We sell servo drives and matching motors online to builders of small machines, and want our own AC servo motor to go with the drive.
Most are fitted by customers who have never aligned one, and every failed fit comes back to us.

1. 750 W; 2.4 N m at 3000 rpm, 7.1 N m peak, 4500 rpm top speed. No brake.
2. The drive gives 200 V three-phase, 4.3 A continuous and 13 A peak.
3. It fits the standard 80 mm servo mount: pilot 70 h7 and 3 mm high, four M5 bolts on a 90 mm circle, tightened from behind.
4. Shaft end 19 h6, its tip 35 mm before the mounting face, for a 6 x 6 x 22 parallel key, with an M6 end thread.
5. The shaft takes 390 N sideways at mid-length and 150 N thrust toward the motor. Bearings last 20,000 h at 3000 rpm.
6. Behind the mounting face at most 160 mm; nothing over 60 mm from the shaft axis, leads excepted; 3.5 kg at most.
7. Absolute position at 17 bits a turn, with turns counted while the supply is off. The drive supplies 5 V and a 3.6 V battery and reads RS-485.
8. Two flying leads, 180 mm or longer, with plugs that can't be swapped and that pass a 30 mm hole.
9. IP65, shaft opening and plugs excepted. Full rating in 40 °C air, bolted to an aluminium plate.
10. Earthing and winding insulation to IEC 60034-1.
11. It travels singly by parcel: a packed motor survives a 0.8 m drop, and either lead a 60 N pull.
12. A replacement runs without alignment by the customer. Our repair bench can change the position feedback and its lead without disturbing the bearings.
13. 20,000 a year, at a middle price.

---

**What the drive and the machine leave me**

The rated point is 2.4 N m x 314 rad/s = 754 W. With 4.3 A continuous and 13 A peak, the motor needs at least 0.56 N m/A. The voltage sets the other limit, because the back-EMF at 4500 rpm must stay below 200 V.

The side load acts 17.5 mm before the mounting face. With bearing centres 7 and 101.5 mm behind that face, the front bearing carries 390 x 119 / 94.5 = 491 N and the rear one 101 N.

**Direct drive, not a small motor with a gear**

A 3:1 gear would cut the motor's torque to 0.8 N m. But 4500 rpm at the output then means 13,500 rpm at the motor, or 900 Hz with eight poles, and the gear adds play between load and encoder. I drive the shaft directly with a permanent-magnet rotor. At 4500 rpm its frequency is 300 Hz, which 0.35 mm stator sheet suits.

**Where 145 mm of length goes**

From the mounting face backwards come an 8 mm flange, a 72 mm stator housing, a 31 mm rear bracket and a 34 mm encoder cover.

The housing could be one die-cast pot. Over 72 mm, 2 degrees of draft leaves 2.5 mm a side to bore away, and casting alloy conducts heat less well. I extrude it in 6063-T6, saw it and bore it. Flange, bracket and cover have bosses, pockets and lobes, so they are die-cast in A380 and machined where they fit.

The M5 bolts are tightened from behind, so all four corners are fluted. An 8.5 mm bolt head has 0.6 mm of room at the tightest point. Each flute leaves two lobes: one carries an M4 frame screw, the other an M3 cover screw.

**Winding twelve coils in a closed slot**

Twelve teeth and eight poles take one short coil on each tooth. In a one-piece stator, a needle would have to wind them from the 43 mm bore. It needs a lane a few millimetres wide between coils, and these coils lie 0.5 mm apart. So teeth and yoke are separate stampings. The teeth hang together at their tips by 0.6 mm bridges, which leak a little flux. Wound bobbins slide on from outside, and dovetails lock the teeth into the yoke.

Each coil has 45 turns of 0.67 mm wire, and a 48 mm stack gives about 0.63 N m/A hot. Rated torque needs 2.4 / 0.63 = 3.8 A. Peak torque needs 11.3 A before saturation; I estimate 7.5 N m at 13 A. The back-EMF at 4500 rpm is 0.63 / 1.73 x 471 = 171 V hot, and about a tenth more with cold magnets.

A four-layer ring board joins the coils. Coils, board and power terminals are then potted in epoxy, so no mains core lies loose inside the housing.

The yoke is shrunk into the housing with 0.09 mm of interference. By about 106 °C the aluminium has outgrown the steel by 0.07 mm, so the resin's bond shares the torque.

**Rotor: smooth torque and a 0.35 mm gap**

Sixteen neodymium arcs stand in two rows, offset by 7.5 degrees. Twelve slots and eight poles cog every 15 degrees, so the rows cancel the main ripple. At 4500 rpm an arc pulls outward with 0.0068 x 0.019 x 471² = 29 N. That puts about 10 MPa on the glass-tape wrap, which bears several hundred even without the glue. The wrap clears the stator by 0.35 mm, so the flange and bracket spigots are turned 0.02 mm tight and centre the rotor. The shrunk-in stator opens the housing's rear by about 0.04 mm, so the bracket ends with an estimated 0.02 mm of play. Brass rings at both ends take the balancing cuts.

The C45 shaft bends most in the grinding run-out at the front bearing's rear edge: 101 x 89 / 729 = 12 MPa. Under peak torque the key bears 747 N on 40 mm², or 19 MPa.

**Bearings that keep the encoder's gap**

The code disc runs 0.3 mm from its grating, so the shaft must not creep backwards. A 6204 in front is clamped by a steel retainer and located on the shaft by a shoulder and a circlip. A 6202 behind slides, and a wave spring loads both with 180 N, more than the 150 N thrust.

Running the 6202 straight in aluminium would be cheaper, but its seat would open by 35 x 9.1e-6 x 86 = 0.027 mm when hot. A ground steel liner limits that. But the hot bracket outgrows it by 39 x 9.8e-6 x 86 = 0.033 mm, half its press fit, or all of it at the tolerances' loose end. Its bore then widens, so liner wall and press fit must be reworked before release.

With side load and spring, the front bearing's equivalent load is 0.56 x 491 + 2 x 180 = 635 N. Against a rating of 12.7 kN that gives 8,000 million turns, or 44,000 h. The rear bearing, rated 7.8 kN, carries 0.56 x 101 + 2 x 180 = 417 N and reaches 36,000 h.

**Position feedback that needs no alignment**

An infrared LED shines through a glass disc onto a 17-bit receiver, and a sensor on the board, fed by the battery, is to count the turns of a small magnet in the hub. Turning the encoder to match the rotor would cost time at every repair. Instead, a direct current holds the rotor on a pole at test, and the encoder is to store that angle as its zero.

The brass hub carries the disc on a thin elastic bond with 0.4 mm of play round its nose, because a close fit would load the glass as the brass warms.

**Leads, plugs and water**

Each lead has a hexagonal ferrule in a matching pocket. The power lead enters a moulded cap, under which its earth core is screwed to bare housing metal. One rubber moulding seals lead and cap, and lines the wire window. The encoder lead leaves the cover at 45 degrees through a rubber plug; its ferrule is held outward only through that rubber.

The bought plugs have four and seven pins and are keyed. O-rings of 1 mm cord seal the three body joints, squeezed by a fifth in chamfers that also lead the spigots in.

**Assembly and repair**

The stator goes into the hot housing, the power lead is soldered on and the winding is tested and potted. The rotor enters from the front with its flange; bracket, encoder and cover follow from the rear.

Four screws open the cover. The encoder and its plugged lead then come away without touching a bearing, and the bench is to store a new zero. The power lead is potted in, so a torn one costs the wound housing. I accept that for a safe mains joint.

**Check against the brief**

1. Rated torque and speed: met by calculation, 3.8 A; the full 4.3 A leaves 0.3 N m for iron loss and drag. Peak torque: to be tested, estimated 7.5 N m. Top speed: to be tested, with 171 V of back-EMF hot and about 190 V cold. No brake is fitted.
2. Drive supply: met at the rated point; the peak is to be tested.
3. Mount: met, with a pilot of 69.98 x 3 mm and bolts reached along the flutes.
4. Shaft end: met, with 19 h6 over its outer 30.5 mm.
5. Side load: met, as even a fourfold notch effect makes 12 MPa only 48, where C45 bears over 200 in fatigue. Thrust: not shown, as a spring gap 0.3 mm too long costs 0.3 x 180 / 1.7 = 32 N, and only 30 N are left at full thrust; the tolerances of spring and lengths must be worked out. Bearing life: fatigue allows 36,000 h; grease life at full heat is to be tested. The bearings' own seals are still nitrile and get about as hot as the housing, so both bearings must be bought with heat-resistant seals, and those tested.
6. Length 145 mm, 55 mm at most from the axis and mass 3.1 kg: all met.
7. Feedback: 17 bits are met by the receiver chosen. Turn counting and the RS-485 output are missed so far, because the board in the model has no turn sensor, no driver, and no controller to read the receiver's SPI output and keep the zero. I still have to choose all three for 105 °C, keep the sensor within 10 µA from the battery, and work out its distance from the magnet. Accuracy is to be tested.
8. Leads: met, about 204 and 226 mm long, with plugs 24.4 mm across.
9. IP65: to be tested. Heat: to be tested, and the tightest margin here. I estimate 102 °C at the encoder, whose parts bear 105 °C, and 106 °C at the housing. Plain nitrile lasts to about 100 °C, so with it IP65 wouldn't last at full rating. The O-rings and both grommets are therefore hydrogenated nitrile, which costs more but lasts to about 150 °C. The housing also burns a hand at a touch, so it has a hot-surface label on its left and right sides, and the instructions in the box, still unwritten, must demand a guard in the customer's machine; the buyer hasn't agreed to that yet.
10. Earthing and insulation: to be tested.
11. Drop and lead pull: to be tested, the encoder lead first. The packing has yet to be designed.
12. Replacement without alignment: missed so far, because the drive can't read the stored zero until the board has its controller and RS-485 driver. Bench repair: met for the parts, which all lie behind the bearings; storing the new zero waits for that controller too.
13. Volume: castings, mouldings and stampings suit it, but the cycle times of winding and potting must still be worked out. Price: not costed.

design.py (build123d, millimetres) builds the pieces and their assembly, and ends with product, the parts list, where each made piece names the folder of its shop programs. Part 1 of 3:

FILE: design.py
"""AC servo motor, 750 W, 80 mm flange, with an absolute encoder and two flying leads.

Round pieces are built along their own z, which points to the motor's rear; their y points to the outlets.
A station is a distance behind the mounting face.
"""

import math
from functools import cache

from build123d import *


# Stations
FLANGE_T = 8
HOUSING_END = 80
BRACKET_END = 111
COVER_STEP = 142.5
COVER_END = 145
HOUSING_L = HOUSING_END - FLANGE_T
BRACKET_L = BRACKET_END - HOUSING_END
COVER_L = COVER_END - BRACKET_END
LOBE_L = COVER_STEP - BRACKET_END

# Outline of the body
FRAME = 80
HALF = FRAME / 2
FLUTE_AT = 26.5  # from the middle of a side to the wall of a corner flute
FLUTE_R = 6.5  # clears the head of an M5 mounting bolt
LOBE_R = 3.5
SCREW_R = 41.5  # circle of the frame and cover screws
FRAME_SCREW_ANGLES = (30, 120, 210, 300)
COVER_SCREW_ANGLES = (60, 150, 240, 330)
DRAFT_OUT = 0.9  # bracket and cover taper a little outside
DRAFT_IN = 2  # die castings, deep cores
DRAFT_LOW = 3  # die castings, shallow features
DRAFT = 1  # mouldings
STOCK = 0.5  # on machined faces of the castings
BLEND = 0.6  # outside edges of the cover
CAST_R = 0.8  # inside corners of the castings
LEAD_IN = 0.4

# Threads: tap drill, clearance hole, pitch
TAP_DRILL = {2: 1.6, 2.5: 2.05, 3: 2.5, 4: 3.3, 6: 5}
CLEAR = {2: 2.4, 2.5: 2.9, 3: 3.4, 4: 4.5}
PITCH = {2: 0.4, 2.5: 0.45, 3: 0.5, 4: 0.7, 6: 1}
RUN_OUT = 3  # pitches drilled past a blind thread

# Spigots and their O-rings
SMALL_REGISTER = 74  # flange in housing, bracket in cover
LARGE_REGISTER = 75  # bracket and stator in housing
FLANGE_SPIGOT_L, BRACKET_SPIGOT_L, COVER_SPIGOT_L = 4.5, 3, 3.5
SPIGOT_TIGHT = 0.02  # flange and bracket go lightly tight into the housing, and so centre the rotor in the stator
COVER_SPIGOT_PLAY = 0.08
CORD = 1
SMALL_O_RING, LARGE_O_RING = 72, 73  # bores as bought: stretched by 2.7%, each clings to the root of its spigot
GLAND = 1.35  # a chamfer at each register's mouth leads in, and squeezes the O-ring into the corner by a fifth
O_RING_AT = GLAND * (1 - math.sqrt(0.5))  # the cord's middle, from face and spigot

# Front flange: pilot, bolt circle and holes of the standard 80 mm servo flange
FLANGE_CORNER = 5
PILOT_D = 70
PILOT_H = 3
MOUNT_R = 45
MOUNT_HOLE = 6
MOUNT_ANGLES = (45, 135, 225, 315)
NOTCH_W = 8.5
NOTCH_DEEP = 4.3

# Inside of the front flange
FRONT_OPENING = 30
FRONT_RELIEF_D, FRONT_RELIEF_DEEP = 41, 0.5  # the shoulder touches the outer ring only
FRONT_BOSS_D = 54
RETAINER_SCREW_R = 30
RETAINER_ANGLES = (90, 210, 330)
RETAINER_LUG_D = 7.5
RETAINER_SCREW_SEAT = 1
RETAINER_HEAD_BORE = 6
RETAINER_WAIST = 4  # where the two pins of a cored hole meet
FLANGE_POCKET_D, FLANGE_POCKET_FLOOR, CORNER_CORE_D = 68.5, 1, 3.6

# Bearings: bore, outside, width, inner ring's outside
FRONT_BEARING = (20, 47, 14, 28.6)  # 6204
REAR_BEARING = (15, 35, 11, 21.4)  # 6202; both have clearance C3, of which the tight journals take up the most
RING_GAP = 0.3
BALL_ROW = 1.5
REAR_BEARING_AT = 96
LINER_D, LINER_TIGHT = 39, 0.06  # the rear bearing slides in a steel liner, which keeps its fit when the bracket is hot
LINER_BORE = REAR_BEARING[1] + 0.04  # as ground, loose; pressed in, it closes to a sliding fit on the outer ring
RETAINER_D, RETAINER_BORE, RETAINER_T = 69, 41, 3
RETAINER_GRIP = 0.3  # the outer ring stands proud of its seat, so that the retainer clamps it; its screws take 0.5 N m
FRONT_SEAT_L = FRONT_BEARING[2] - RETAINER_GRIP
WAVE_OD, WAVE_ID, WAVE_T, WAVE_HIGH = LINER_BORE + 0.03, 29, 1, 2.1  # two nested turns; pressed into the liner, they spring out against it and stay there
WAVE_FREE = 3.8  # unloaded; 180 N with the bearings' play taken up, so that the rated thrust of 150 N does not move the code disc toward its grating
CIRCLIP_T, CIRCLIP_LUG, CIRCLIP_B, CIRCLIP_HOLE, CIRCLIP_GAP = 1.2, 4, 2.6, 2, 3.6
CIRCLIP_GROOVE_D, CIRCLIP_GROOVE_W = 19, 1.3  # DIN 471

# Stator
# Yoke and teeth nest in one another; the press makes one piece a stroke, so each has a strip and a die of its own
STACK_L = 48  # each pack is stacked to its height within half a sheet
STATOR_SHEET = 0.35  # thin, as its flux turns at up to 300 Hz
STATOR_SHEETS = round(STACK_L / STATOR_SHEET)
STACK_AT = 24.5
STACK_MIDDLE, STACK_END = STACK_AT + STACK_L / 2, STACK_AT + STACK_L
TEETH = 12
TOOTH_ANGLES = tuple(360 / TEETH * k for k in range(TEETH))
SLOT_SLOPE = math.tan(math.pi / TEETH)
STATOR_BORE = 43
STATOR_TIGHT = 0.09  # shrink fit; it eases as the housing warms, and the potting's bond then shares the torque
BRIDGE_T, BRIDGE_ANGLE = 0.6, 5  # the webs between the tooth tips
TOOTH_W = 6
SHOE_R = 23.1
YOKE_R = 33
TANG_R, TANG_NECK, TANG_W = 34.5, 3.6, 4.4  # dovetail
TANG_TIGHT = 0.02
PUNCH_R = 0.25
WELD_NOTCH_R, WELD_NOTCH_D, WELD_NOTCHES = 37.7, 2, 6
STATOR_PIN_D, STATOR_PIN_L = 2, 4  # m6, in a reamed hole of the housing, under the power cap: it clocks the stator to the window
STATOR_PIN_AT, STATOR_PIN_TIP = 69, 36.8
PIN_NOTCH_W, PIN_NOTCH_FLOOR = STATOR_PIN_D + 0.15, STATOR_PIN_TIP - 0.2

# Bobbin and coil: 45 turns of 0.67 mm wire, 0.75 over its enamel, laid in six layers; four coils a phase give 1.14 ohm, and 0.63 N m/A when hot
BOBBIN_WALL = 0.8
BOBBIN_PLAY, BOBBIN_END_PLAY = 0.1, 0.5
BOBBIN_END_WALL = 1.4
BOBBIN_CHEEK = 0.9
BOBBIN_CHEEK_GAP = 0.2  # from a cheek to the middle of the slot
BOBBIN_OVERHANG = 6.5
BOBBIN_CORNER = 1.2
BOBBIN_IN, BOBBIN_OUT = SHOE_R + BOBBIN_PLAY, YOKE_R - BOBBIN_PLAY
BOBBIN_L = STACK_L + 2 * BOBBIN_OVERHANG
BARREL_W = TOOTH_W + 2 * (BOBBIN_PLAY + BOBBIN_WALL)
BARREL_L = STACK_L + 2 * (BOBBIN_END_PLAY + BOBBIN_END_WALL)
COIL_IN, COIL_OUT = BOBBIN_IN + BOBBIN_CHEEK, BOBBIN_OUT - BOBBIN_CHEEK
COIL_GAP = 0.25  # from a coil to the middle of the slot; resin fills it and parts the phases
COIL_WIRE = 0.67
BOSS_T, BOSS_W, BOSS_H = 2.7, 8.6, 3.8  # on the inner cheek: it holds the coil's two pins, and carries the board on a peg between them
COIL_PIN_R, COIL_PIN_SIDE = COIL_IN - 0.1 - BOSS_T / 2, 2.8
COIL_PIN_D, COIL_PIN_L, COIL_PIN_DEEP, COIL_PIN_TIGHT = 1, 7.8, 3, 0.01
STANDOFF_W, STANDOFF_H = 2.2, 2
PEG_D, PEG_H, PEG_TIP = 1.6, 3.2, 1.2  # the pegs enter the board before the pins do

# Connection board
BOARD_T = 1.6
STAR_BOARD_AT = STACK_END + BOBBIN_OVERHANG + STANDOFF_H
STAR_BOARD_D, STAR_BOARD_BORE = 65, 41
COIL_PIN_HOLE, PEG_HOLE = 1.4, 1.8
PHASE_PIN_R, PHASE_ANGLES = 27.2, {"U": 105, "V": 90, "W": 75}
PHASE_PIN_D, PHASE_PIN_HOLE = 1.1, 1.3
TERMINAL_D, TERMINAL_HIGH = 3.2, 3.5  # to the middle of the core in its fork
CORE_D, CORE_PITCH = 1.6, 2  # 0.75 mm2
CORE_BEND = 3 * CORE_D
CORE_DROP_AT, CORE_PASS_R = 74, 33.8  # down through the window, then past the board's rim

# Potting: it buries coils, board, terminals and power cores
POTTING_AT, POTTING_BORE = 17.5, 44.4
POTTING_STEP, POTTING_NECK = 76.5, 70.8  # it steps in for the bracket's spigot
POTTING_END, POTTING_END_BORE = 85.5, 38  # the rear bearing passes through it
HUMP_W, HUMP_END = 21, 88.5  # over the terminals

# Lugs of the earth core and of the encoder lead's screen, and their screws' captive washers
LUG_HOLE, LUG_D, LUG_T, LUG_BARREL, LUG_BARREL_L = 3.2, 5.5, 0.75, 3.3, 4.8
LUG_BEND_AT, LUG_BEND, LUG_NECK = 3.3, 30, 1.8
LOCK_WASHER_D, LOCK_WASHER_T = 5.5, 0.7

# Rotor
POLES = 8
ROTOR_SHEET = 0.5
ROTOR_SHEETS = round(STACK_L / ROTOR_SHEET)
ROTOR_CORE_D = 35
ROTOR_BORE = 22
TAB_W, TAB_AT = 4, 10.1  # keys each sheet to the shaft
RIB_W, RIB_H = 1, 0.7
MAGNET_T, MAGNET_EDGE = 3.5, 1.4
MAGNET_GLUE = 0.03
MAGNET_L = STACK_L / 2 - 0.2  # the two rows find room on the shortest core
SKEW = 7.5
RIB_ANGLES = tuple(360 / POLES * (k + 0.5) - SKEW / 2 for k in range(POLES))  # the rear row of sheets is turned over, which gives the skew
WRAP_T = 0.15
BALANCE_D, BALANCE_T, BALANCE_BORE = 40, 3, ROTOR_BORE - 0.02

# Shaft: 19 h6 x 35 with a DIN 6885 key, the standard end of this flange
SHAFT_D, SHAFT_OUT = 19, 35
SHAFT_CHAMFER = 0.5
SHOULDER_AT = -PILOT_H - 1.5  # a hub that is pushed home stays clear of the pilot
SHAFT_THREAD, SHAFT_THREAD_L = 6, 15
SHAFT_CENTRES = (7, 3)  # mouths of the 60 degree centres for grinding
KEY_W, KEY_L, KEY_DEEP, KEY_AT = 6, 22, 3.5, -20
JOURNAL_TIGHT = 0.01  # k5
CORE_TIGHT = 0.03
COLLAR_D = 25
CORE_SEAT_AT = STACK_AT - BALANCE_T
CORE_SEAT_END = STACK_END + BALANCE_T + 1
CORE_KEYWAY_W, CORE_KEYWAY_FLOOR = TAB_W + 0.1, TAB_AT - 0.2
WAIST_D = 19.5
STUB_D, STUB_PLAY, SHAFT_END = 8, 0.006, 124
STUB_FLAT, STUB_FLAT_AT = 3.5, 118.5  # for the hub's set screw
RELIEF_W, RELIEF_DEEP = 1.5, 0.25  # run-outs at shoulders

# Stator housing
EXTRUDED_BORE = 73
FRAME_THREAD_L = 14
WINDOW_AT, WINDOW_W, WINDOW_L = 74.5, 5, 11  # for the power cores
EARTH_AT, EARTH_SIDE, EARTH_THREAD_L = 75, 12.5, 6.5  # the earth screw stands under the power cap, on metal that is left bare
POWER_THREAD_L, POWER_DRILLED_L = 3.2, 3.9  # blind, so that no hole passes the gasket
LABEL_W, LABEL_T, LABEL_CORNER = 25, 0.15, 1.5  # hot-surface label, one on each side

# Rear bracket
HEAD_BORE, HEAD_DEEP, HEAD_SLOT, HEAD_FAN = 8, 4.5, 7, 45
RAMP_R, RAMP_H, RAMP_L = 24, 3.5, 2.7  # the lip before the encoder hood

# Inside of the rear bracket
BRACKET_BORE, BRACKET_MOUTH = 72, 73  # chamfered, to pass over the potting
BRACKET_FLOOR = 110.5
ENCODER_FACE = BRACKET_END + COVER_SPIGOT_L
REAR_BOSS_D = 44
LINER_L = REAR_BEARING[2] + WAVE_HIGH
REAR_SEAT_END = REAR_BEARING_AT + LINER_L
STUB_HOLE = 10
ENCODER_PILOT_D, ENCODER_PILOT_H = 18, 1.5
POST_R, POST_D, POST_RIB = 28, 6.5, 3
POST_ANGLES = (45, 135, 225, 315)
SCREEN_ANGLE = 225
BASE_SCREW_ANGLES = (135, 315)
SMALL_THREAD_L = 7
COVER_THREAD_L = 6.5
LOBE_CORE_D, FRAME_CORE_D, FRAME_HOLE_WAIST = 3.8, 3.2, 15

# Encoder cover
COVER_BORE = 73.4
COVER_FLOOR_T, COVER_FLOOR_R, LOBE_FLOOR = 3, 3, 4
CROWN_D, CROWN_ARM = 73, 27  # the raised field on the rear face
HOOD_L, HOOD_H, HOOD_W = 23, 9.3, 30
HOOD_SIDE = 26  # lean of its sides
SEAT_ANGLE = 45
SEAT_L = HOOD_H / math.sin(math.radians(SEAT_ANGLE))
OUTLET_AT = 7.5  # up the seat
WELL_W, WELL_H, WELL_CORNER, WELL_DEEP, WELL_LEAD_IN = 12.4, 9, 2, 3.5, 0.3  # milled into the seat for the grommet; the ferrule's pocket lies under it
OUTLET_HOLE = 6  # for the cores
HOOD_WALL, HOOD_ROOM_W, HOOD_ROOM_H, HOOD_ROOM_L, HOOD_ROOM_FLOOR = 2.2, 12.7, 4.8, 14, 1.3  # it passes through the well's mouth and floor, clear of where the bead seals

# Caps, grommets and ferrules
LEAD_D, LEAD_HOLE = 6.5, 6.8
FERRULE_AF, FERRULE_CORNER, FERRULE_L, FERRULE_PLAY = 8, 1.5, 3.5, 0.1  # crimped to a hexagon on each sheath; its pocket takes pull, push and twist
ENCODER_CAP_T, ENCODER_CAP_LAND = 3, 0.9
ENCODER_CAP_SCREW, ENCODER_CAP_THREAD_L = 8.4, 4
SUNK_HEAD_D, SUNK_HEAD_H = 3.8, 1.2  # ISO 7046 M2
BEAD_AT, BEAD_W, BEAD_TIGHT, BEAD_ROOT_PLAY = 1.7, 1.4, 0.3, 0.2  # the well's wall squeezes the encoder grommet's bead, and so the grommet onto the lead
POWER_CAP_AT, POWER_CAP_L, POWER_CAP_W, POWER_CAP_H = 57.5, 25, 36, 13
POWER_CAP_SKIRT, POWER_CAP_TOP_L, POWER_CAP_TOP_W, POWER_CAP_CORNER = 4.5, 18.5, 29, 1.2
POWER_CAP_WALL, POWER_CAP_REAR_WALL = 2, 4.3
POWER_LEAD_H = 6
POWER_SCREW_AT, POWER_SCREW_SIDE, POWER_SCREW_SEAT = 67.5, 12.5, 3.5
POWER_NOTCH_W, POWER_NOTCH_WALL = 5.4, 1.6
POWER_SLEEVE_L = 1.5  # a short lip, as a longer one this thin would not fill
ARCH_W, ARCH_L, ARCH_FLARE = 8.2, 2.5, 5  # in the cap's front wall: it comes down over the grommet and squeezes it onto the lead
ANCHOR_W, ANCHOR_RIB, ANCHOR_SLOT = 12, 1.5, 5  # behind it, a rib on each side of the ferrule; the cores pass the second
POWER_FERRULE_AT = ARCH_L + ANCHOR_RIB + FERRULE_PLAY
GASKET_T, GASKET_FITTED, GASKET_RIM, GASKET_L = 1, 0.8, 1.1, 21  # the power grommet's flange
SQUEEZE = GASKET_T - GASKET_FITTED
GASKET_HOLE, COLLAR_WALL, COLLAR_DEEP = 3, 0.9, 2.4

# Encoder: all that is bought for it bears 105 C or more
BASE_D, BASE_FLOOR_T = 46, 2.5
BASE_WALL, BASE_WALL_ARC = 2, 40
BASE_H = 15.5
BASE_EAR_D = 9
BASE_PEG_ANGLES, BASE_PEG_POST_D, BASE_PEG_HOLE = (25, 205), 3.5, PEG_D + 0.05  # two pegs locate the board with its read head
BASE_POST_R, BASE_POST_D, BASE_POST_HOLE, BASE_POST_DEEP = 19.6, 5, 1.8, 6
BASE_POST_ANGLES = (45, 135, 225, 315)
BASE_PLAY = 0.1
ENCODER_TURN = 180  # the socket lies across from the outlet, so that its plug can be reached with the cover off
ENCODER_BOARD_AT = ENCODER_FACE + BASE_H
ENCODER_BOARD_D, ENCODER_BOARD_HOLE = 46, 2.4
OPTIC_R, OPTIC_ANGLE = 13, 180
LED_D, LED_L, LED_RIM_D, LED_RIM_T, LED_PITCH = 3, 5.2, 3.8, 1, 2.54  # T-1
LED_AT, LED_TOWER_D, LED_TOWER_END = 119.8, 7, 122.8
LED_LEAD, LED_LEAD_R, LED_LEAD_HOLE, LED_LEAD_DROP = 0.5, 18.5, 0.9, 2
SHIM_BORE, SHIM_T = 4, 0.5  # the hub stops on a shim, which is picked in steps of 0.05 to leave 0.3 between disc and grating
HUB_D, HUB_FLANGE_D, HUB_FLANGE_T, HUB_BORE_L = 15, 18, 2, 6.5
HUB_AT = SHAFT_END + SHIM_T - HUB_BORE_L
HUB_SCREW_AT = 121
DISC_AT, DISC_D, DISC_BORE, DISC_T = 126, 32, 10, 1
HUB_END = 128.5
HUB_WEB_HOLE = 4
TURN_MAGNET_D, TURN_MAGNET_T, MAGNET_POCKET_D = 6, 2.5, 6.05
GLUE_GAP = 0.04  # round the LED's rim
DISC_PLAY = 0.4  # on the hub's nose: in it the disc is centred by its tracks, to 0.003 on the hub's bore, before the glue is cured
DISC_GLUE = 0.05  # on the hub's flange, set by spacer beads: elastic UV acrylic, modulus 5 MPa, for 120 C, which lets the hot brass outgrow the glass
HUB_SEAT = DISC_AT - DISC_GLUE - HUB_AT
RECEIVER_W, RECEIVER_T = 5, 2.2
GRATING_W, GRATING_T = 4.5, 0.5
SOCKET_W, SOCKET_L, SOCKET_H, SOCKET_AT = 12, 4.1, 4.2, 20
PLUG_W, PLUG_L, PLUG_H, PLUG_IN, PLUG_PITCH, PLUG_WAYS = 10, 5.7, 2.6, 3.1, 1.25, 7  # three pairs and the screen
SCREEN_PAD_R, SCREEN_PAD_ANGLE, SCREEN_PAD_HOLE = 21, 12, 1  # a short wire takes the screen on from the board to the bracket
SIGNAL_D, SIGNAL_BOW_AT, SIGNAL_BOW_R = 0.9, 139.5, 10  # the cores lie in a slack bow behind the board

# Round connectors: (radius, length from the cable entry) along their outlines; each is one bought shell
POWER_PLUG_L, ENCODER_PLUG_L = 51, 53
POWER_PLUG_OUTLINE = ((5, 0), (5.5, 2), (8.5, 3), (10.5, 6), (10.5, 15), (8.8, 15), (8.8, 18), (10.2, 19), (10.5, 39), (12, 39.5), (12, 43), (11.2, 43.5), (11.2, POWER_PLUG_L))
ENCODER_PLUG_OUTLINE = ((4.5, 0), (5, 2), (8, 3), (9.5, 6), (9.5, 14), (8.5, 14), (8.5, 18), (10.2, 19), (10.8, 36), (12.2, 36.5), (12.2, 41), (10.5, 41), (10.5, 42.5), (11.2, 43), (11.2, ENCODER_PLUG_L))
PLUG_MOUTH_D, PLUG_MOUTH_DEEP, PLUG_CABLE_DEEP = 18, 9, 12
PLUG_RIB = 1.6
POWER_PLUG_AT, POWER_PLUG_WAY = (-109, 80), (-0.26, -0.14, -0.95)
ENCODER_PLUG_AT, ENCODER_PLUG_WAY = (-73, 76), (-0.37, -0.31, -0.88)

UP = (Align.CENTER, Align.CENTER, Align.MIN)
DOWN = (Align.CENTER, Align.CENTER, Align.MAX)
FLIP = Rot(180, 0, 0)


def tan(degrees):
    return math.tan(math.radians(degrees))


def polar(radius, angle):
    return radius * math.cos(math.radians(angle)), radius * math.sin(math.radians(angle))


def around(radius, angles, z=0):
    """Places on a circle, each with its x pointing outward."""
    return [Location((*polar(radius, angle), z), (0, 0, angle)) for angle in angles]


def edges_at(builder, z):
    return builder.edges().filter_by_position(Axis.Z, z - 0.01, z + 0.01)


def half_section(points):
    """A sketch of (radius, z) points, to revolve about z."""
    with BuildSketch(Plane.XZ) as section:
        Polygon(*points, align=None)
    return section.sketch


def ring_section(bore, outside, length, edge):
    """The section of a ring with all four edges broken."""
    r0, r1 = bore / 2, outside / 2
    return half_section([(r0 + edge, 0), (r1 - edge, 0), (r1, edge), (r1, length - edge), (r1 - edge, length), (r0 + edge, length), (r0, length - edge), (r0, edge)])


def tapped_hole(size, length, drilled=None):
    """A blind tapped hole from z = 0 downward: the thread, and the drill's run-out under it."""
    drilled, r = drilled or length + RUN_OUT * PITCH[size], TAP_DRILL[size] / 2
    with BuildPart(mode=Mode.PRIVATE) as hole:
        revolve(half_section([(0, 0), (size / 2, 0), (size / 2, -length), (r, -length), (r, -drilled), (0, -drilled - r / tan(70))]), Axis.Z)
    return hole.part


def core_pin(tip_d, length, draft):
    """A cored hole that narrows from its mouth at z = 0 up to its tip."""
    with BuildPart(mode=Mode.PRIVATE) as pin:
        Cone(tip_d / 2 + length * tan(draft), tip_d / 2, length, align=UP)
    return pin.part


def body_outline(z=0, inset=0):
    """The square with a flute in each corner, drawn in all round by inset."""
    flute = FRAME - 2 * (FLUTE_AT - inset)
    with BuildSketch(Plane.XY.offset(z)) as outline:
        Rectangle(FRAME - 2 * inset, FRAME - 2 * inset)
        with GridLocations(FRAME, FRAME, 2, 2):
            RectangleRounded(flute, flute, FLUTE_R + inset, mode=Mode.SUBTRACT)
        fillet([v for v in outline.vertices() if max(abs(v.X), abs(v.Y)) > HALF - inset - 0.01], LOBE_R - inset)
    return outline.sketch


def drafted_outlines(parting, end):
    """The body's outline at a die's parting, and where the draft has taken it at the casting's end."""
    return [body_outline(parting), body_outline(end, abs(end - parting) * tan(DRAFT_OUT))]


def spigot_points(register, root, length):
    """A spigot's flank from its root to its chamfered end; length is positive toward the rear."""
    r, end = (register + SPIGOT_TIGHT) / 2, root + length
    return [(r, root), (r, end - math.copysign(LEAD_IN, length)), (r - LEAD_IN, end)]


def gland_points(register, face, way):
    """The chamfered mouth of a register; way points into the bore."""
    return [(register / 2 + GLAND, face), (register / 2, face + way * GLAND)]


def hexagon(across, corner):
    """With rounded corners, two of which lie on x."""
    with BuildSketch() as section:
        RegularPolygon(across / 2, 6, major_radius=False)
        fillet(section.vertices(), corner)
    return section.sketch


# ---------------------------------------------------------------- frame


def notch_outlines(z, width):
    """Notches for the heads of the frame screws, open to the nearest side."""
    with BuildSketch(Plane.XY.offset(z)) as notches:
        for angle in FRAME_SCREW_ANGLES:
            with Locations(Location((*polar(SCREW_R, angle), 0), (0, 0, angle - FRAME_SCREW_ANGLES[0]))):
                with Locations((NOTCH_W / 2, 0)):
                    SlotCenterToCenter(NOTCH_W, width)
    return notches.sketch


@cache
def flange_casting():
    """The front flange as cast; z = 0 is its mounting face, and the die parts at its back."""
    bore, seat_l = FRONT_BEARING[1], FRONT_SEAT_L
    with BuildPart() as casting:
        with BuildSketch(Plane.XY.offset(FLANGE_T + STOCK)):
            RectangleRounded(FRAME, FRAME, FLANGE_CORNER)
        extrude(amount=-FLANGE_T - 2 * STOCK, taper=2 * DRAFT_OUT)
        with BuildSketch(Plane.XY.offset(-STOCK)):
            Circle(PILOT_D / 2 + STOCK + 0.1)
        extrude(amount=-PILOT_H, taper=DRAFT_LOW)
        with BuildSketch(Plane.XY.offset(FLANGE_T + STOCK)):
            Circle(SMALL_REGISTER / 2 + STOCK + 0.1)
        extrude(amount=FLANGE_SPIGOT_L, taper=DRAFT_LOW)
        with BuildSketch(Plane.XY.offset(FLANGE_T + FLANGE_SPIGOT_L + STOCK)) as boss:
            Circle(FRONT_BOSS_D / 2)
            with Locations(*around(RETAINER_SCREW_R, RETAINER_ANGLES)):
                Circle(RETAINER_LUG_D / 2)
            fillet([v for v in boss.vertices() if abs(math.hypot(v.X, v.Y) - FRONT_BOSS_D / 2) < 0.01 and abs(v.Y) > 0.01], 1.5)
        extrude(amount=seat_l - FLANGE_T - FLANGE_SPIGOT_L, taper=DRAFT_LOW)
        # pockets round the boss, between the screw lugs
        with BuildSketch(Plane.XY.offset(FLANGE_T + FLANGE_SPIGOT_L + STOCK)) as pockets:
            Circle(FLANGE_POCKET_D / 2)
            Circle(FRONT_BOSS_D / 2 + 0.3, mode=Mode.SUBTRACT)
            with Locations(*around(RETAINER_SCREW_R, RETAINER_ANGLES)):
                Rectangle(2 * RETAINER_LUG_D, RETAINER_LUG_D + 0.6, mode=Mode.SUBTRACT)
            fillet([v for v in pockets.vertices() if abs(v.Y) > 0.01], 2.5)
        extrude(amount=FLANGE_POCKET_FLOOR - FLANGE_T - FLANGE_SPIGOT_L - STOCK, taper=DRAFT_LOW, mode=Mode.SUBTRACT)
        fillet(edges_at(casting, FLANGE_POCKET_FLOOR), CAST_R)
        # cored holes: the retainer screws' are left as cast
        for place in around(RETAINER_SCREW_R, RETAINER_ANGLES):
            with Locations(place * Pos(0, 0, -PILOT_H - STOCK)):
                add(core_pin(RETAINER_HEAD_BORE, PILOT_H + STOCK + RETAINER_SCREW_SEAT, 2 * DRAFT_LOW), mode=Mode.SUBTRACT)
            with Locations(place * Pos(0, 0, RETAINER_SCREW_SEAT)):
                add(core_pin(CLEAR[3], RETAINER_WAIST - RETAINER_SCREW_SEAT, 2 * DRAFT_IN), mode=Mode.SUBTRACT)
            with Locations(place * Pos(0, 0, seat_l + STOCK) * FLIP):
                add(core_pin(CLEAR[3], seat_l + STOCK - RETAINER_WAIST, DRAFT_LOW), mode=Mode.SUBTRACT)
        with Locations(*around(MOUNT_R, MOUNT_ANGLES, -STOCK)):
            add(core_pin(MOUNT_HOLE - 1.5, FLANGE_T + 2 * STOCK, DRAFT_LOW), mode=Mode.SUBTRACT)
        for place in around(SCREW_R, COVER_SCREW_ANGLES, FLANGE_T + STOCK):
            with Locations(place * FLIP):
                add(core_pin(CORNER_CORE_D, FLANGE_T - 2 * FLANGE_POCKET_FLOOR, 2 * DRAFT_IN), mode=Mode.SUBTRACT)
        extrude(notch_outlines(-STOCK, NOTCH_W - STOCK), amount=NOTCH_DEEP, taper=2 * DRAFT_LOW, mode=Mode.SUBTRACT)
        # cored bearing seat and shaft opening
        with BuildSketch(Plane.XY.offset(seat_l + STOCK)):
            Circle(bore / 2 - STOCK / 2)
        extrude(amount=-seat_l - 0.2, taper=DRAFT_LOW, mode=Mode.SUBTRACT)
        with BuildSketch(Plane.XY.offset(STOCK)):
            Circle(FRONT_OPENING / 2 - STOCK + 0.1)
        extrude(amount=-PILOT_H - 2 * STOCK, taper=2 * DRAFT_LOW, mode=Mode.SUBTRACT)
    return casting.part


def flange_front_profile():
    """The turned front: pilot, then mounting face."""
    r = PILOT_D / 2 - 0.01  # h7
    return [(FRONT_OPENING / 2, -PILOT_H), (r - LEAD_IN, -PILOT_H), (r, LEAD_IN - PILOT_H), (r, 0)]


def flange_seat_profile():
    """The bored bearing seat, from the boss to the shaft opening."""
    r, deep = FRONT_BEARING[1] / 2, FRONT_SEAT_L
    return [(r + LEAD_IN, deep), (r, deep - LEAD_IN), (r, 0), (FRONT_RELIEF_D / 2, 0), (FRONT_RELIEF_D / 2 - FRONT_RELIEF_DEEP, -FRONT_RELIEF_DEEP), (FRONT_OPENING / 2, -FRONT_RELIEF_DEEP), (FRONT_OPENING / 2, -PILOT_H)]


FLANGE_BOSS_TURNED = RETAINER_SCREW_R + RETAINER_LUG_D / 2 + 0.5  # the spigot's end is faced in to this radius


def make_front_flange():
    with BuildPart() as flange:
        add(flange_casting())
        back = [(FRAME, FLANGE_T), *spigot_points(SMALL_REGISTER, FLANGE_T, FLANGE_SPIGOT_L), (FLANGE_BOSS_TURNED, FLANGE_T + FLANGE_SPIGOT_L), (FLANGE_BOSS_TURNED, FRONT_SEAT_L)]
        revolve(half_section([*flange_front_profile(), (FRAME, 0), *back, *flange_seat_profile()[:-1]]), Axis.Z, mode=Mode.INTERSECT)
        with Locations(*around(MOUNT_R, MOUNT_ANGLES)):
            Cylinder(MOUNT_HOLE / 2, FLANGE_T, align=UP, mode=Mode.SUBTRACT)
        with Locations(*around(SCREW_R, FRAME_SCREW_ANGLES)):
            Cylinder(CLEAR[4] / 2, FLANGE_T, align=UP, mode=Mode.SUBTRACT)
        extrude(notch_outlines(0, NOTCH_W), amount=NOTCH_DEEP, mode=Mode.SUBTRACT)
    return flange.part


def housing_bore_profile():
    """The bore from the rear face to the front one; the step stops the stator."""
    step = STACK_AT - FLANGE_T
    return [*gland_points(LARGE_REGISTER, HOUSING_L, -1), (LARGE_REGISTER / 2, step), (SMALL_REGISTER / 2, step), *gland_points(SMALL_REGISTER, 0, 1)[::-1]]


def make_stator_housing():
    with BuildPart() as housing:
        extrude(body_outline(), amount=HOUSING_L)
        revolve(half_section([(0, HOUSING_L), *housing_bore_profile(), (0, 0)]), Axis.Z, mode=Mode.SUBTRACT)
        with Locations((0, 0, STACK_AT - FLANGE_T)):
            Cylinder(LARGE_REGISTER / 2 + RELIEF_DEEP, RELIEF_W, align=UP, mode=Mode.SUBTRACT)
        for place in around(SCREW_R, FRAME_SCREW_ANGLES):
            with Locations(place * Rot(180, 0, 0), place * Pos(0, 0, HOUSING_L)):
                add(tapped_hole(4, FRAME_THREAD_L), mode=Mode.SUBTRACT)
        with BuildSketch(Plane.XZ.offset(-HALF)):
            with Locations((0, WINDOW_AT - FLANGE_T)):
                SlotOverall(WINDOW_L, WINDOW_W)
        extrude(amount=HALF / 2, mode=Mode.SUBTRACT)
        with Locations(*[Location((side * POWER_SCREW_SIDE, HALF, POWER_SCREW_AT - FLANGE_T), (-90, 0, 0)) for side in (-1, 1)]):
            add(tapped_hole(2.5, POWER_THREAD_L, POWER_DRILLED_L), mode=Mode.SUBTRACT)
        with BuildSketch(Plane.XZ.offset(-HALF)):
            with Locations((EARTH_SIDE, EARTH_AT - FLANGE_T)):
                Circle(3 / 2)
            with Locations((0, STATOR_PIN_AT - FLANGE_T)):
                Circle(STATOR_PIN_D / 2)
        extrude(amount=EARTH_THREAD_L, mode=Mode.SUBTRACT)
    return housing.part


@cache
def bracket_casting():
    """The rear bracket as cast; z = 0 is its face on the housing, and the die parts at its back."""
    back, floor, boss_top = BRACKET_L + STOCK, BRACKET_FLOOR - HOUSING_END, REAR_BEARING_AT - HOUSING_END
    face = ENCODER_FACE - HOUSING_END
    with BuildPart() as casting:
        loft(drafted_outlines(back, -STOCK), ruled=True)
        with Locations((0, HALF + RAMP_H - RAMP_R, back)):
            Cone(RAMP_R - RAMP_H - 1, RAMP_R + STOCK * RAMP_H / RAMP_L, RAMP_L * (RAMP_H + 1) / RAMP_H + STOCK, align=DOWN)
        with BuildSketch(Plane.XY.offset(-STOCK)):
            Circle(LARGE_REGISTER / 2 + STOCK + 0.1)
        extrude(amount=-BRACKET_SPIGOT_L, taper=DRAFT_LOW)
        with BuildSketch(Plane.XY.offset(back)):
            Circle(SMALL_REGISTER / 2 + STOCK + 0.1)
        extrude(amount=face - BRACKET_L, taper=DRAFT_LOW)
        with BuildSketch(Plane.XY.offset(face + STOCK)):
            Circle(ENCODER_PILOT_D / 2 + STOCK)
        extrude(amount=ENCODER_PILOT_H, taper=DRAFT_LOW)
        with BuildSketch(Plane.XY.offset(-BRACKET_SPIGOT_L - STOCK)):
            Circle(BRACKET_BORE / 2)
        extrude(amount=floor + BRACKET_SPIGOT_L + STOCK, taper=DRAFT_IN, mode=Mode.SUBTRACT)
        # bearing boss, and four posts on ribs
        with BuildSketch(Plane.XY.offset(boss_top - STOCK)):
            Circle(REAR_BOSS_D / 2)
        extrude(amount=floor - boss_top + STOCK, taper=-DRAFT_IN)
        fillet(edges_at(casting, floor), 2 * CAST_R)
        with BuildSketch(Plane.XY.offset(boss_top - STOCK)):
            with Locations(*around(POST_R, POST_ANGLES)):
                Circle(POST_D / 2)
                Rectangle(BRACKET_BORE - 2 * POST_R, POST_RIB)
        extrude(amount=floor - boss_top + 2 * STOCK, taper=-DRAFT_IN)
        with BuildSketch(Plane.XY.offset(boss_top - STOCK)):
            Circle(LINER_D / 2 - STOCK / 2)
        extrude(amount=LINER_L, taper=DRAFT_LOW, mode=Mode.SUBTRACT)
        with BuildSketch(Plane.XY.offset(REAR_SEAT_END - HOUSING_END - STOCK)):
            Circle(STUB_HOLE / 2 - STOCK / 2)
        extrude(amount=ENCODER_FACE + ENCODER_PILOT_H - REAR_SEAT_END + 2 * STOCK, taper=4, mode=Mode.SUBTRACT)
        # the lobes are cored: right through for the frame screws, and up to the threads of the cover screws
        for place in around(SCREW_R, FRAME_SCREW_ANGLES):
            with Locations(place * Pos(0, 0, -STOCK)):
                add(core_pin(FRAME_CORE_D, FRAME_HOLE_WAIST + STOCK, DRAFT_IN), mode=Mode.SUBTRACT)
            with Locations(place * Pos(0, 0, back) * FLIP):
                add(core_pin(FRAME_CORE_D, back - FRAME_HOLE_WAIST, DRAFT_IN), mode=Mode.SUBTRACT)
        with Locations(*around(SCREW_R, COVER_SCREW_ANGLES, -STOCK)):
            add(core_pin(LOBE_CORE_D, back - COVER_THREAD_L, DRAFT_IN), mode=Mode.SUBTRACT)
    return casting.part


def bracket_seat_profile():
    """The bored seat of the bearing's liner, and the hole for the shaft's stub."""
    r, top, floor = LINER_D / 2, REAR_BEARING_AT - HOUSING_END, REAR_SEAT_END - HOUSING_END
    return [(r + LEAD_IN, top), (r, top + LEAD_IN), (r, floor), (STUB_HOLE / 2, floor)]


def bracket_back_profile():
    """The turned back: encoder pilot, encoder face and the cover's spigot."""
    face, r, pilot = ENCODER_FACE - HOUSING_END, (SMALL_REGISTER - COVER_SPIGOT_PLAY) / 2, ENCODER_PILOT_D / 2
    top = face + ENCODER_PILOT_H
    return [(STUB_HOLE / 2, top), (pilot - LEAD_IN, top), (pilot, top - LEAD_IN), (pilot, face), (r - LEAD_IN, face), (r, face - LEAD_IN), (r, BRACKET_L)]


BRACKET_POSTS_FACED = POST_R + POST_D / 2 + 1  # boss and posts are faced out to this radius


def bracket_mouth_profile():
    return [(BRACKET_MOUTH / 2, -BRACKET_SPIGOT_L), (BRACKET_POSTS_FACED, BRACKET_MOUTH / 2 - BRACKET_POSTS_FACED - BRACKET_SPIGOT_L)]


def make_rear_bracket():
    boss_top = REAR_BEARING_AT - HOUSING_END
    with BuildPart() as bracket:
        add(bracket_casting())
        front = [(FRAME, 0), *spigot_points(LARGE_REGISTER, 0, -BRACKET_SPIGOT_L), *bracket_mouth_profile(), (BRACKET_POSTS_FACED, boss_top)]
        revolve(half_section([*bracket_back_profile(), (FRAME, BRACKET_L), *front, *bracket_seat_profile()]), Axis.Z, mode=Mode.INTERSECT)
        # pockets for the heads of the frame screws, open through the corners of the lobes
        with BuildSketch(Plane.XY.offset(BRACKET_L)):
            with Locations(*around(SCREW_R, FRAME_SCREW_ANGLES)):
                Circle(HEAD_BORE / 2)
                for angle in (0, HEAD_FAN):
                    Rectangle(HEAD_BORE, HEAD_SLOT, angle, align=(Align.MIN, Align.CENTER))
        extrude(amount=-HEAD_DEEP, mode=Mode.SUBTRACT)
        with Locations(*around(SCREW_R, FRAME_SCREW_ANGLES)):
            Cylinder(CLEAR[4] / 2, BRACKET_L, align=UP, mode=Mode.SUBTRACT)
        with Locations(*around(SCREW_R, COVER_SCREW_ANGLES, BRACKET_L)):
            Cylinder(3 / 2, COVER_THREAD_L + 1, align=DOWN, mode=Mode.SUBTRACT)
        with Locations(*around(POST_R, (*BASE_SCREW_ANGLES, SCREEN_ANGLE), ENCODER_FACE - HOUSING_END)):
            add(tapped_hole(3, SMALL_THREAD_L), mode=Mode.SUBTRACT)
    return bracket.part


def make_bearing_liner():
    with BuildPart() as liner:
        revolve(ring_section(LINER_BORE, LINER_D + LINER_TIGHT, LINER_L, LEAD_IN), Axis.Z)
    return liner.part


# The seat of the encoder cap, in the cover: its origin is on the lead's axis, and its z points along the lead
SEAT_UP = polar(1, SEAT_ANGLE)
SEAT = Plane(origin=(0, HALF + OUTLET_AT * SEAT_UP[1], OUTLET_AT * SEAT_UP[0]), x_dir=(1, 0, 0), z_dir=(0, SEAT_UP[0], -SEAT_UP[1]))


def hood_flanks():
    """The room between the hood's two leaning sides, which close in toward the rear for draft."""
    foot, top = HALF - 2, HALF + HOOD_H + 2
    with BuildPart(mode=Mode.PRIVATE) as flanks:
        for z in (-STOCK, COVER_L):
            half = lambda y: HOOD_W / 2 - (z + STOCK) * tan(DRAFT_OUT) - (y - HALF) * tan(HOOD_SIDE)
            with BuildSketch(Plane.XY.offset(z)):
                Polygon((-half(foot), foot), (half(foot), foot), (half(top), top), (-half(top), top), align=None)
        loft(ruled=True)
    return flanks.part


def hood_profile():
    """The hood as cast, seen from the side: (y, z) of its foot, the seat's toe, the ridge and the ramp's end."""
    foot, shift, ridge = HALF - 2, STOCK / SEAT_UP[1], HOOD_H / tan(SEAT_ANGLE)
    fall = HOOD_H / (HOOD_L - ridge)
    rise = shift * fall / (1 + fall / tan(SEAT_ANGLE))
    return [(foot, -STOCK), (HALF + (shift - STOCK) * tan(SEAT_ANGLE), -STOCK), (HALF + HOOD_H + rise, ridge - rise / fall), (foot, HOOD_L + 2 / fall)]


def hood_body():
    with BuildPart(mode=Mode.PRIVATE) as hood:
        with BuildSketch(Plane.YZ):
            Polygon(*hood_profile(), align=None)
        extrude(amount=HOOD_W, both=True)
        add(hood_flanks(), mode=Mode.INTERSECT)
        fillet([e for e in hood.edges() if e.center().Y > HALF and e.center().Z > HOOD_L / 2], BLEND)
    return hood.part


def hood_room():
    """The hollow that is cored into the hood through its seat, between the two screws."""
    fall = HOOD_H / (HOOD_L - HOOD_H / tan(SEAT_ANGLE))
    ramp = lambda z: HALF + (HOOD_L - z) * fall - HOOD_WALL * math.hypot(1, fall)
    with BuildPart(mode=Mode.PRIVATE) as room:
        with BuildSketch(Plane.XY.offset(-STOCK)):
            with Locations((0, HALF + HOOD_ROOM_FLOOR)):
                RectangleRounded(HOOD_ROOM_W, HOOD_ROOM_H, 1.2, align=(Align.CENTER, Align.MIN))
        extrude(amount=HOOD_ROOM_L + STOCK, taper=DRAFT_LOW)
        with BuildSketch(Plane.YZ):
            Polygon((ramp(0), 0), (ramp(0), HOOD_L), (ramp(HOOD_L), HOOD_L), align=None)
        extrude(amount=HOOD_W, both=True, mode=Mode.SUBTRACT)
    return room.part


def well_outline(z, grown=0):
    """The grommet's well at z over the seat, grown all round by so much."""
    with BuildSketch(Plane.XY.offset(z)) as outline:
        RectangleRounded(WELL_W + 2 * grown, WELL_H + 2 * grown, WELL_CORNER + grown)
    return outline.sketch


@cache
def cover_casting():
    """The encoder cover as cast; z = 0 is its face on the bracket, where the die parts."""
    with BuildPart() as casting:
        loft(drafted_outlines(-STOCK, COVER_L), ruled=True)
        # the corners stand back, for the screw heads
        with BuildSketch(Plane.XY.offset(LOBE_L)) as corners:
            Rectangle(FRAME + 10, FRAME + 10)
            Rectangle(CROWN_ARM, FRAME + 10, mode=Mode.SUBTRACT)
            Rectangle(FRAME + 10, CROWN_ARM, mode=Mode.SUBTRACT)
            Circle(CROWN_D / 2, mode=Mode.SUBTRACT)
            fillet([v for v in corners.vertices() if math.hypot(v.X, v.Y) < HALF], 1.5)
        extrude(amount=COVER_L - LOBE_L + 1, taper=-2 * DRAFT_LOW, mode=Mode.SUBTRACT)
        fillet(edges_at(casting, LOBE_L) + edges_at(casting, COVER_L), BLEND)
        add(hood_body())
        with BuildSketch(Plane.XY.offset(-STOCK)):
            Circle(COVER_BORE / 2)
        extrude(amount=COVER_L - COVER_FLOOR_T + STOCK, taper=DRAFT_IN, mode=Mode.SUBTRACT)
        fillet(edges_at(casting, COVER_L - COVER_FLOOR_T), COVER_FLOOR_R)
        add(hood_room(), mode=Mode.SUBTRACT)
        # cored lobes; four are drilled through for the screws
        with Locations(*around(SCREW_R, COVER_SCREW_ANGLES + FRAME_SCREW_ANGLES, -STOCK)):
            add(core_pin(CLEAR[3], LOBE_L - LOBE_FLOOR + STOCK, DRAFT_IN), mode=Mode.SUBTRACT)
    return casting.part


def cover_mouth_profile():
    return [*gland_points(SMALL_REGISTER, 0, 1), (SMALL_REGISTER / 2, COVER_SPIGOT_L + 0.5), (COVER_BORE / 2 - 1, COVER_SPIGOT_L + 0.5)]


def make_encoder_cover():
    with BuildPart() as cover:
        add(cover_casting())
        revolve(half_section([(0, -1), (FRAME, -1), (FRAME, 0), *cover_mouth_profile(), (0, COVER_SPIGOT_L + 0.5)]), Axis.Z, mode=Mode.SUBTRACT)
        with Locations(*around(SCREW_R, COVER_SCREW_ANGLES)):
            Cylinder(CLEAR[3] / 2, COVER_L, align=UP, mode=Mode.SUBTRACT)
        with Locations(SEAT):
            Box(2 * HOOD_W, 3 * SEAT_L, 2, align=UP, mode=Mode.SUBTRACT)
            Cylinder(OUTLET_HOLE / 2, HOOD_L, align=DOWN, mode=Mode.SUBTRACT)
            with Locations((-ENCODER_CAP_SCREW, 0), (ENCODER_CAP_SCREW, 0)):
                add(tapped_hole(2, ENCODER_CAP_THREAD_L), mode=Mode.SUBTRACT)
        extrude(SEAT * well_outline(0), amount=-WELL_DEEP, mode=Mode.SUBTRACT)
        extrude(SEAT * well_outline(0, WELL_LEAD_IN), amount=-WELL_LEAD_IN / tan(30), taper=30, mode=Mode.SUBTRACT)
        extrude(SEAT * hexagon(FERRULE_AF + FERRULE_PLAY, FERRULE_CORNER), amount=-WELL_DEEP - FERRULE_L, mode=Mode.SUBTRACT)
    return cover.part


def make_bearing_retainer():
    with BuildPart() as retainer:
        with BuildSketch():
            Circle(RETAINER_D / 2)
            Circle(RETAINER_BORE / 2, mode=Mode.SUBTRACT)
            with Locations(*around(RETAINER_SCREW_R, RETAINER_ANGLES)):
                Circle(3 / 2, mode=Mode.SUBTRACT)
        extrude(amount=RETAINER_T)
    return retainer.part


# ---------------------------------------------------------------- outlets
# The power cap and its grommet: x runs to the rear from the cap's front, z is up from the housing.


def cap_level(z, front, rear, width, corner):
    with BuildSketch(Plane.XY.offset(z)) as level:
        with Locations(((front + rear) / 2, 0)):
            RectangleRounded(rear - front, width, corner)
    return level.sketch


def power_screw_slots(z, width):
    """A slot from each screw of the power cap out through its side."""
    with BuildSketch(Plane.XY.offset(z)) as slots:
        with Locations(*[(POWER_SCREW_AT - POWER_CAP_AT, side * (POWER_SCREW_SIDE + POWER_CAP_W / 4)) for side in (-1, 1)]):
            SlotCenterToCenter(POWER_CAP_W / 2, width, rotation=90)
    return slots.sketch


@cache
def power_cap_outside():
    lean = tan(DRAFT)
    with BuildPart(mode=Mode.PRIVATE) as outside:
        loft([cap_level(0, 0, POWER_CAP_L, POWER_CAP_W, POWER_CAP_CORNER),
              cap_level(POWER_CAP_SKIRT, POWER_CAP_SKIRT * lean, POWER_CAP_L - POWER_CAP_SKIRT * lean, POWER_CAP_W - 2 * POWER_CAP_SKIRT * lean, POWER_CAP_CORNER),
              cap_level(POWER_CAP_H, POWER_CAP_H * lean, POWER_CAP_TOP_L, POWER_CAP_TOP_W, POWER_CAP_CORNER)], ruled=True)
        fillet(edges_at(outside, POWER_CAP_H), BLEND)
        extrude(power_screw_slots(POWER_SCREW_SEAT, POWER_NOTCH_W), amount=POWER_CAP_H, taper=-DRAFT, mode=Mode.SUBTRACT)
    return outside.part

POWER_LEAD_PLANE = Plane(origin=(0, 0, POWER_LEAD_H), x_dir=(0, 1, 0), z_dir=(-1, 0, 0))


@cache
def power_cap_room():
    wall, lean, roof, rear = POWER_CAP_WALL, tan(DRAFT), POWER_CAP_H - POWER_CAP_WALL, POWER_CAP_L - POWER_CAP_REAR_WALL
    with BuildPart(mode=Mode.PRIVATE) as room:
        loft([cap_level(0, wall, rear, POWER_CAP_W - 2 * wall, POWER_CAP_CORNER),
              cap_level(POWER_CAP_SKIRT, wall + POWER_CAP_SKIRT * lean, rear - 0.2, POWER_CAP_W - 2 * wall - 0.4, POWER_CAP_CORNER),
              cap_level(roof, wall + roof * lean, POWER_CAP_TOP_L - 1, POWER_CAP_TOP_W - wall - 0.6, POWER_CAP_CORNER)], ruled=True)
        extrude(power_screw_slots(0, POWER_NOTCH_W + 2 * POWER_NOTCH_WALL), amount=POWER_CAP_H, taper=-DRAFT, mode=Mode.SUBTRACT)
        extrude(cap_level(0, -wall, POWER_FERRULE_AT + FERRULE_L + FERRULE_PLAY + ANCHOR_RIB, ANCHOR_W, POWER_CAP_CORNER), amount=POWER_CAP_H, taper=-DRAFT, mode=Mode.SUBTRACT)
    return room.part


def arch(width, flare, start, end):
    """Round over the lead, and open downward between flanks that flare; its ends lean in for draft."""
    side, up = polar(width / 2, flare)
    foot = side + (POWER_LEAD_H + up) * tan(flare)
    with BuildPart(mode=Mode.PRIVATE) as slot:
        with BuildSketch(Plane.YZ.offset(start - 1)):
            with BuildLine():
                Polyline((side, POWER_LEAD_H + up), (foot, 0), (-foot, 0), (-side, POWER_LEAD_H + up))
                ThreePointArc((-side, POWER_LEAD_H + up), (0, POWER_LEAD_H + width / 2), (side, POWER_LEAD_H + up))
            make_face()
        extrude(amount=end - start + 2)
        add(between_ends(start, end), mode=Mode.INTERSECT)
    return slot.part


def between_ends(start, end):
    """From start to end at the lead's height, and a little longer below."""
    lean = POWER_LEAD_H * tan(DRAFT)
    with BuildPart(mode=Mode.PRIVATE) as wedge:
        with BuildSketch(Plane.XZ):
            Polygon((start - lean, 0), (end + lean, 0), (end - lean, 2 * POWER_LEAD_H), (start + lean, 2 * POWER_LEAD_H), align=None)
        extrude(amount=ANCHOR_W, both=True)
    return wedge.part


@cache
def power_anchor():
    """The lead's way through the cap's front: the grommet's arch, a rib, the ferrule's pocket, and a rib that only the cores pass."""
    start, end, flat = POWER_FERRULE_AT - FERRULE_PLAY, POWER_FERRULE_AT + FERRULE_L + FERRULE_PLAY, (FERRULE_AF + FERRULE_PLAY) / 2
    eaves, foot = POWER_LEAD_H + flat * tan(30), flat + POWER_LEAD_H * tan(DRAFT)
    with BuildPart(mode=Mode.PRIVATE) as anchor:
        with BuildSketch(Plane.YZ) as pocket:
            Polygon((-foot, 0), (foot, 0), (flat, eaves), (0, eaves + flat * tan(30)), (-flat, eaves), align=None)
            fillet([v for v in pocket.vertices() if v.Y > POWER_LEAD_H], FERRULE_CORNER)
        extrude(amount=POWER_CAP_L)
        add(between_ends(start, end), mode=Mode.INTERSECT)
        add(arch(ARCH_W, ARCH_FLARE, -1, ARCH_L))
        add(arch(LEAD_HOLE, DRAFT, 0, start + 1))
        add(arch(ANCHOR_SLOT, DRAFT, end - 1, end + 2 * ANCHOR_RIB))
    return anchor.part


def make_power_cap():
    with BuildPart() as cap:
        add(power_cap_outside())
        add(power_cap_room(), mode=Mode.SUBTRACT)
        # the rim round the gasket stops on the housing
        extrude(cap_level(0, GASKET_RIM - 0.1, GASKET_RIM + GASKET_L + 0.1, POWER_CAP_W - 2 * GASKET_RIM + 0.2, POWER_CAP_CORNER), amount=GASKET_FITTED, mode=Mode.SUBTRACT)
        with Locations(*[(POWER_SCREW_AT - POWER_CAP_AT, side * POWER_SCREW_SIDE) for side in (-1, 1)]):
            Cylinder(CLEAR[2.5] / 2, POWER_SCREW_SEAT, align=UP, mode=Mode.SUBTRACT)
        add(power_anchor(), mode=Mode.SUBTRACT)
    return cap.part


def make_power_grommet():
    """One moulding seals lead and cap: an arch with a lip, on a flange whose collar lines the window. Drawn unsqueezed; the cap presses arch and flange by SQUEEZE."""
    r, neck = LEAD_D / 2, ARCH_W / 2 + SQUEEZE
    with BuildPart() as grommet:
        with BuildSketch():
            with Locations((GASKET_RIM + GASKET_L / 2, 0)):
                RectangleRounded(GASKET_L, POWER_CAP_W - 2 * GASKET_RIM, POWER_CAP_CORNER)
            with Locations(*[(POWER_SCREW_AT - POWER_CAP_AT, side * POWER_SCREW_SIDE) for side in (-1, 1)], (STATOR_PIN_AT - POWER_CAP_AT, 0)):
                Circle(GASKET_HOLE / 2, mode=Mode.SUBTRACT)
            with Locations((EARTH_AT - POWER_CAP_AT, EARTH_SIDE - LUG_D / 4)):
                SlotCenterToCenter(LUG_D / 2, LUG_D + 0.4, rotation=90, mode=Mode.SUBTRACT)
        extrude(amount=GASKET_T)
        for inset, mode in ((0, Mode.ADD), (COLLAR_WALL, Mode.SUBTRACT)):
            with BuildSketch(Plane.XY.offset(GASKET_T)):
                with Locations((WINDOW_AT - POWER_CAP_AT, 0)):
                    SlotOverall(WINDOW_L - 2 * inset, WINDOW_W - 2 * inset, rotation=90)
            extrude(amount=-GASKET_T - COLLAR_DEEP, mode=mode)
        add(arch(2 * neck, ARCH_FLARE, 0, ARCH_L))
        with Locations(POWER_LEAD_PLANE * Pos(0, 0, -ARCH_L / 2)):
            Cone(neck - 0.1, r + 0.6, POWER_SLEEVE_L + ARCH_L / 2, align=UP)
            Cylinder(r, 4 * ARCH_L, mode=Mode.SUBTRACT)
    return grommet.part


def encoder_cap_level(z):
    """The cap's outline at z over the seat: its sides go on from the hood's, and its front is upright. y runs down the seat."""
    front = OUTLET_AT - ENCODER_CAP_LAND - 0.05 - max(z - ENCODER_CAP_LAND, 0) / tan(SEAT_ANGLE) - z * tan(DRAFT)
    rear = OUTLET_AT - SEAT_L + z * tan(2 * DRAFT)
    half = lambda y: HOOD_W / 2 - ((OUTLET_AT - y) * SEAT_UP[1] + z * SEAT_UP[0]) * tan(HOOD_SIDE)
    with BuildSketch(Plane.XY.offset(z)) as level:
        Polygon((-half(rear), rear), (half(rear), rear), (half(front), front), (-half(front), front), align=None)
        fillet(level.vertices(), BLEND)
    return level.sketch


def make_encoder_cap():
    """It shuts grommet and ferrule in the hood."""
    with BuildPart() as cap:
        loft([encoder_cap_level(z) for z in (0, ENCODER_CAP_LAND, ENCODER_CAP_T)], ruled=True)
        fillet(edges_at(cap, ENCODER_CAP_T), BLEND / 2)
        with Locations((0, 0, ENCODER_CAP_T)):
            CounterSinkHole(LEAD_HOLE / 2, LEAD_HOLE / 2 + LEAD_IN, counter_sink_angle=90)
        with Locations((-ENCODER_CAP_SCREW, 0, ENCODER_CAP_T), (ENCODER_CAP_SCREW, 0, ENCODER_CAP_T)):
            CounterSinkHole(CLEAR[2] / 2, SUNK_HEAD_D / 2 + SUNK_HEAD_H - 0.9, counter_sink_angle=90)
    return cap.part


def make_encoder_grommet():
    """A plug whose bead seals in the hood's well; z = 0 is the seat. Drawn unsqueezed; the cap presses it down by SQUEEZE."""
    with BuildPart() as grommet:
        extrude(well_outline(-BEAD_AT, BEAD_TIGHT), amount=-BEAD_W)
        fillet(edges_at(grommet, -BEAD_AT) + edges_at(grommet, -BEAD_AT - BEAD_W), 1.5 * BEAD_TIGHT)
        extrude(well_outline(SQUEEZE, -BEAD_ROOT_PLAY), amount=-WELL_DEEP - SQUEEZE)
        Hole(LEAD_D / 2)
    return grommet.part


def make_ferrule():
    with BuildPart() as ferrule:
        extrude(hexagon(FERRULE_AF, FERRULE_CORNER), amount=FERRULE_L)
        chamfer(edges_at(ferrule, 0) + edges_at(ferrule, FERRULE_L), 0.15)
        Cylinder(LEAD_D / 2, FERRULE_L, align=UP, mode=Mode.SUBTRACT)
    return ferrule.part


def plug_shell(outline, ribs):
    """A round connector from its cable entry at z = 0 to its keyed mouth. ribs: (count, radius, from, to)."""
    length = outline[-1][1]
    with BuildPart(mode=Mode.PRIVATE) as shell:
        revolve(half_section([(0, PLUG_CABLE_DEEP), (LEAD_D / 2, PLUG_CABLE_DEEP), (LEAD_D / 2, 0), *outline, (PLUG_MOUTH_D / 2, length), (PLUG_MOUTH_D / 2, length - PLUG_MOUTH_DEEP), (0, length - PLUG_MOUTH_DEEP)]), Axis.Z)
        for count, radius, start, end in ribs:
            with BuildSketch(Plane.XY.offset(start)):
                with PolarLocations(radius, count, 360 / count / 2):
                    RectangleRounded(PLUG_RIB + 0.2, PLUG_RIB, 0.6)
            extrude(amount=end - start)
        with Locations((0, PLUG_MOUTH_D / 2, length - PLUG_MOUTH_DEEP)):
            Box(2, 2, PLUG_MOUTH_DEEP - 1, align=UP)  # the key
    return shell.part


def make_power_connector():
    with BuildPart() as plug:
        add(plug_shell(POWER_PLUG_OUTLINE, [(6, 10.3, 6, 15), (6, 10.2, 29, 39), (24, 10.8, 44, POWER_PLUG_L - 1)]))
        with Locations((0, 0, POWER_PLUG_L - PLUG_MOUTH_DEEP)):
            with PolarLocations(4.5, 4, 45):
                Cylinder(0.8, PLUG_MOUTH_DEEP - 2, align=UP)  # pins
    return plug.part


def make_encoder_connector():
    with BuildPart() as plug:
        add(plug_shell(ENCODER_PLUG_OUTLINE, [(6, 9.4, 6, 14), (6, 10.6, 28, 36), (10, 11.3, 43, ENCODER_PLUG_L)]))
        with Locations((0, 0, ENCODER_PLUG_L - PLUG_MOUTH_DEEP)):
            with PolarLocations(5, 7):
                Cylinder(0.5, PLUG_MOUTH_DEEP - 2, align=UP)  # pins
    return plug.part


# ---------------------------------------------------------------- stator


def turned(point, angle):
    c, s = polar(1, angle)
    return point[0] * c - point[1] * s, point[0] * s + point[1] * c


def tooth_outline():
    """The corners of the twelve teeth, each with its shoe and its dovetail."""
    side = [polar(STATOR_BORE / 2 + BRIDGE_T, 180 / TEETH - BRIDGE_ANGLE / 2), (SHOE_R, TOOTH_W / 2), (YOKE_R, TOOTH_W / 2), (YOKE_R, TANG_NECK / 2), (TANG_R, TANG_W / 2)]
    tooth = [(x, -y) for x, y in side] + side[::-1]
    return [turned(point, angle) for angle in TOOTH_ANGLES for point in tooth]


def yoke_outline():
    """The corners of the yoke's inside: a flat with a dovetail notch for each tooth."""
    side = [(YOKE_R - TANG_TIGHT, TANG_NECK / 2 - TANG_TIGHT), (TANG_R - TANG_TIGHT, TANG_W / 2 - TANG_TIGHT)]
    notch = [(YOKE_R - TANG_TIGHT, (TANG_TIGHT - YOKE_R) * SLOT_SLOPE), *[(x, -y) for x, y in side], *side[::-1]]
    return [turned(point, angle) for angle in TOOTH_ANGLES for point in notch]


def make_tooth_lamination():
    """The twelve teeth of one layer hang together at their tips"""
    with BuildPart() as sheet:
        with BuildSketch() as flat:
            Polygon(*tooth_outline(), align=None)
            fillet([v for v in flat.vertices() if math.hypot(v.X, v.Y) > YOKE_R], PUNCH_R)
            Circle(STATOR_BORE / 2, mode=Mode.SUBTRACT)
        extrude(amount=STATOR_SHEET)
    return sheet.part
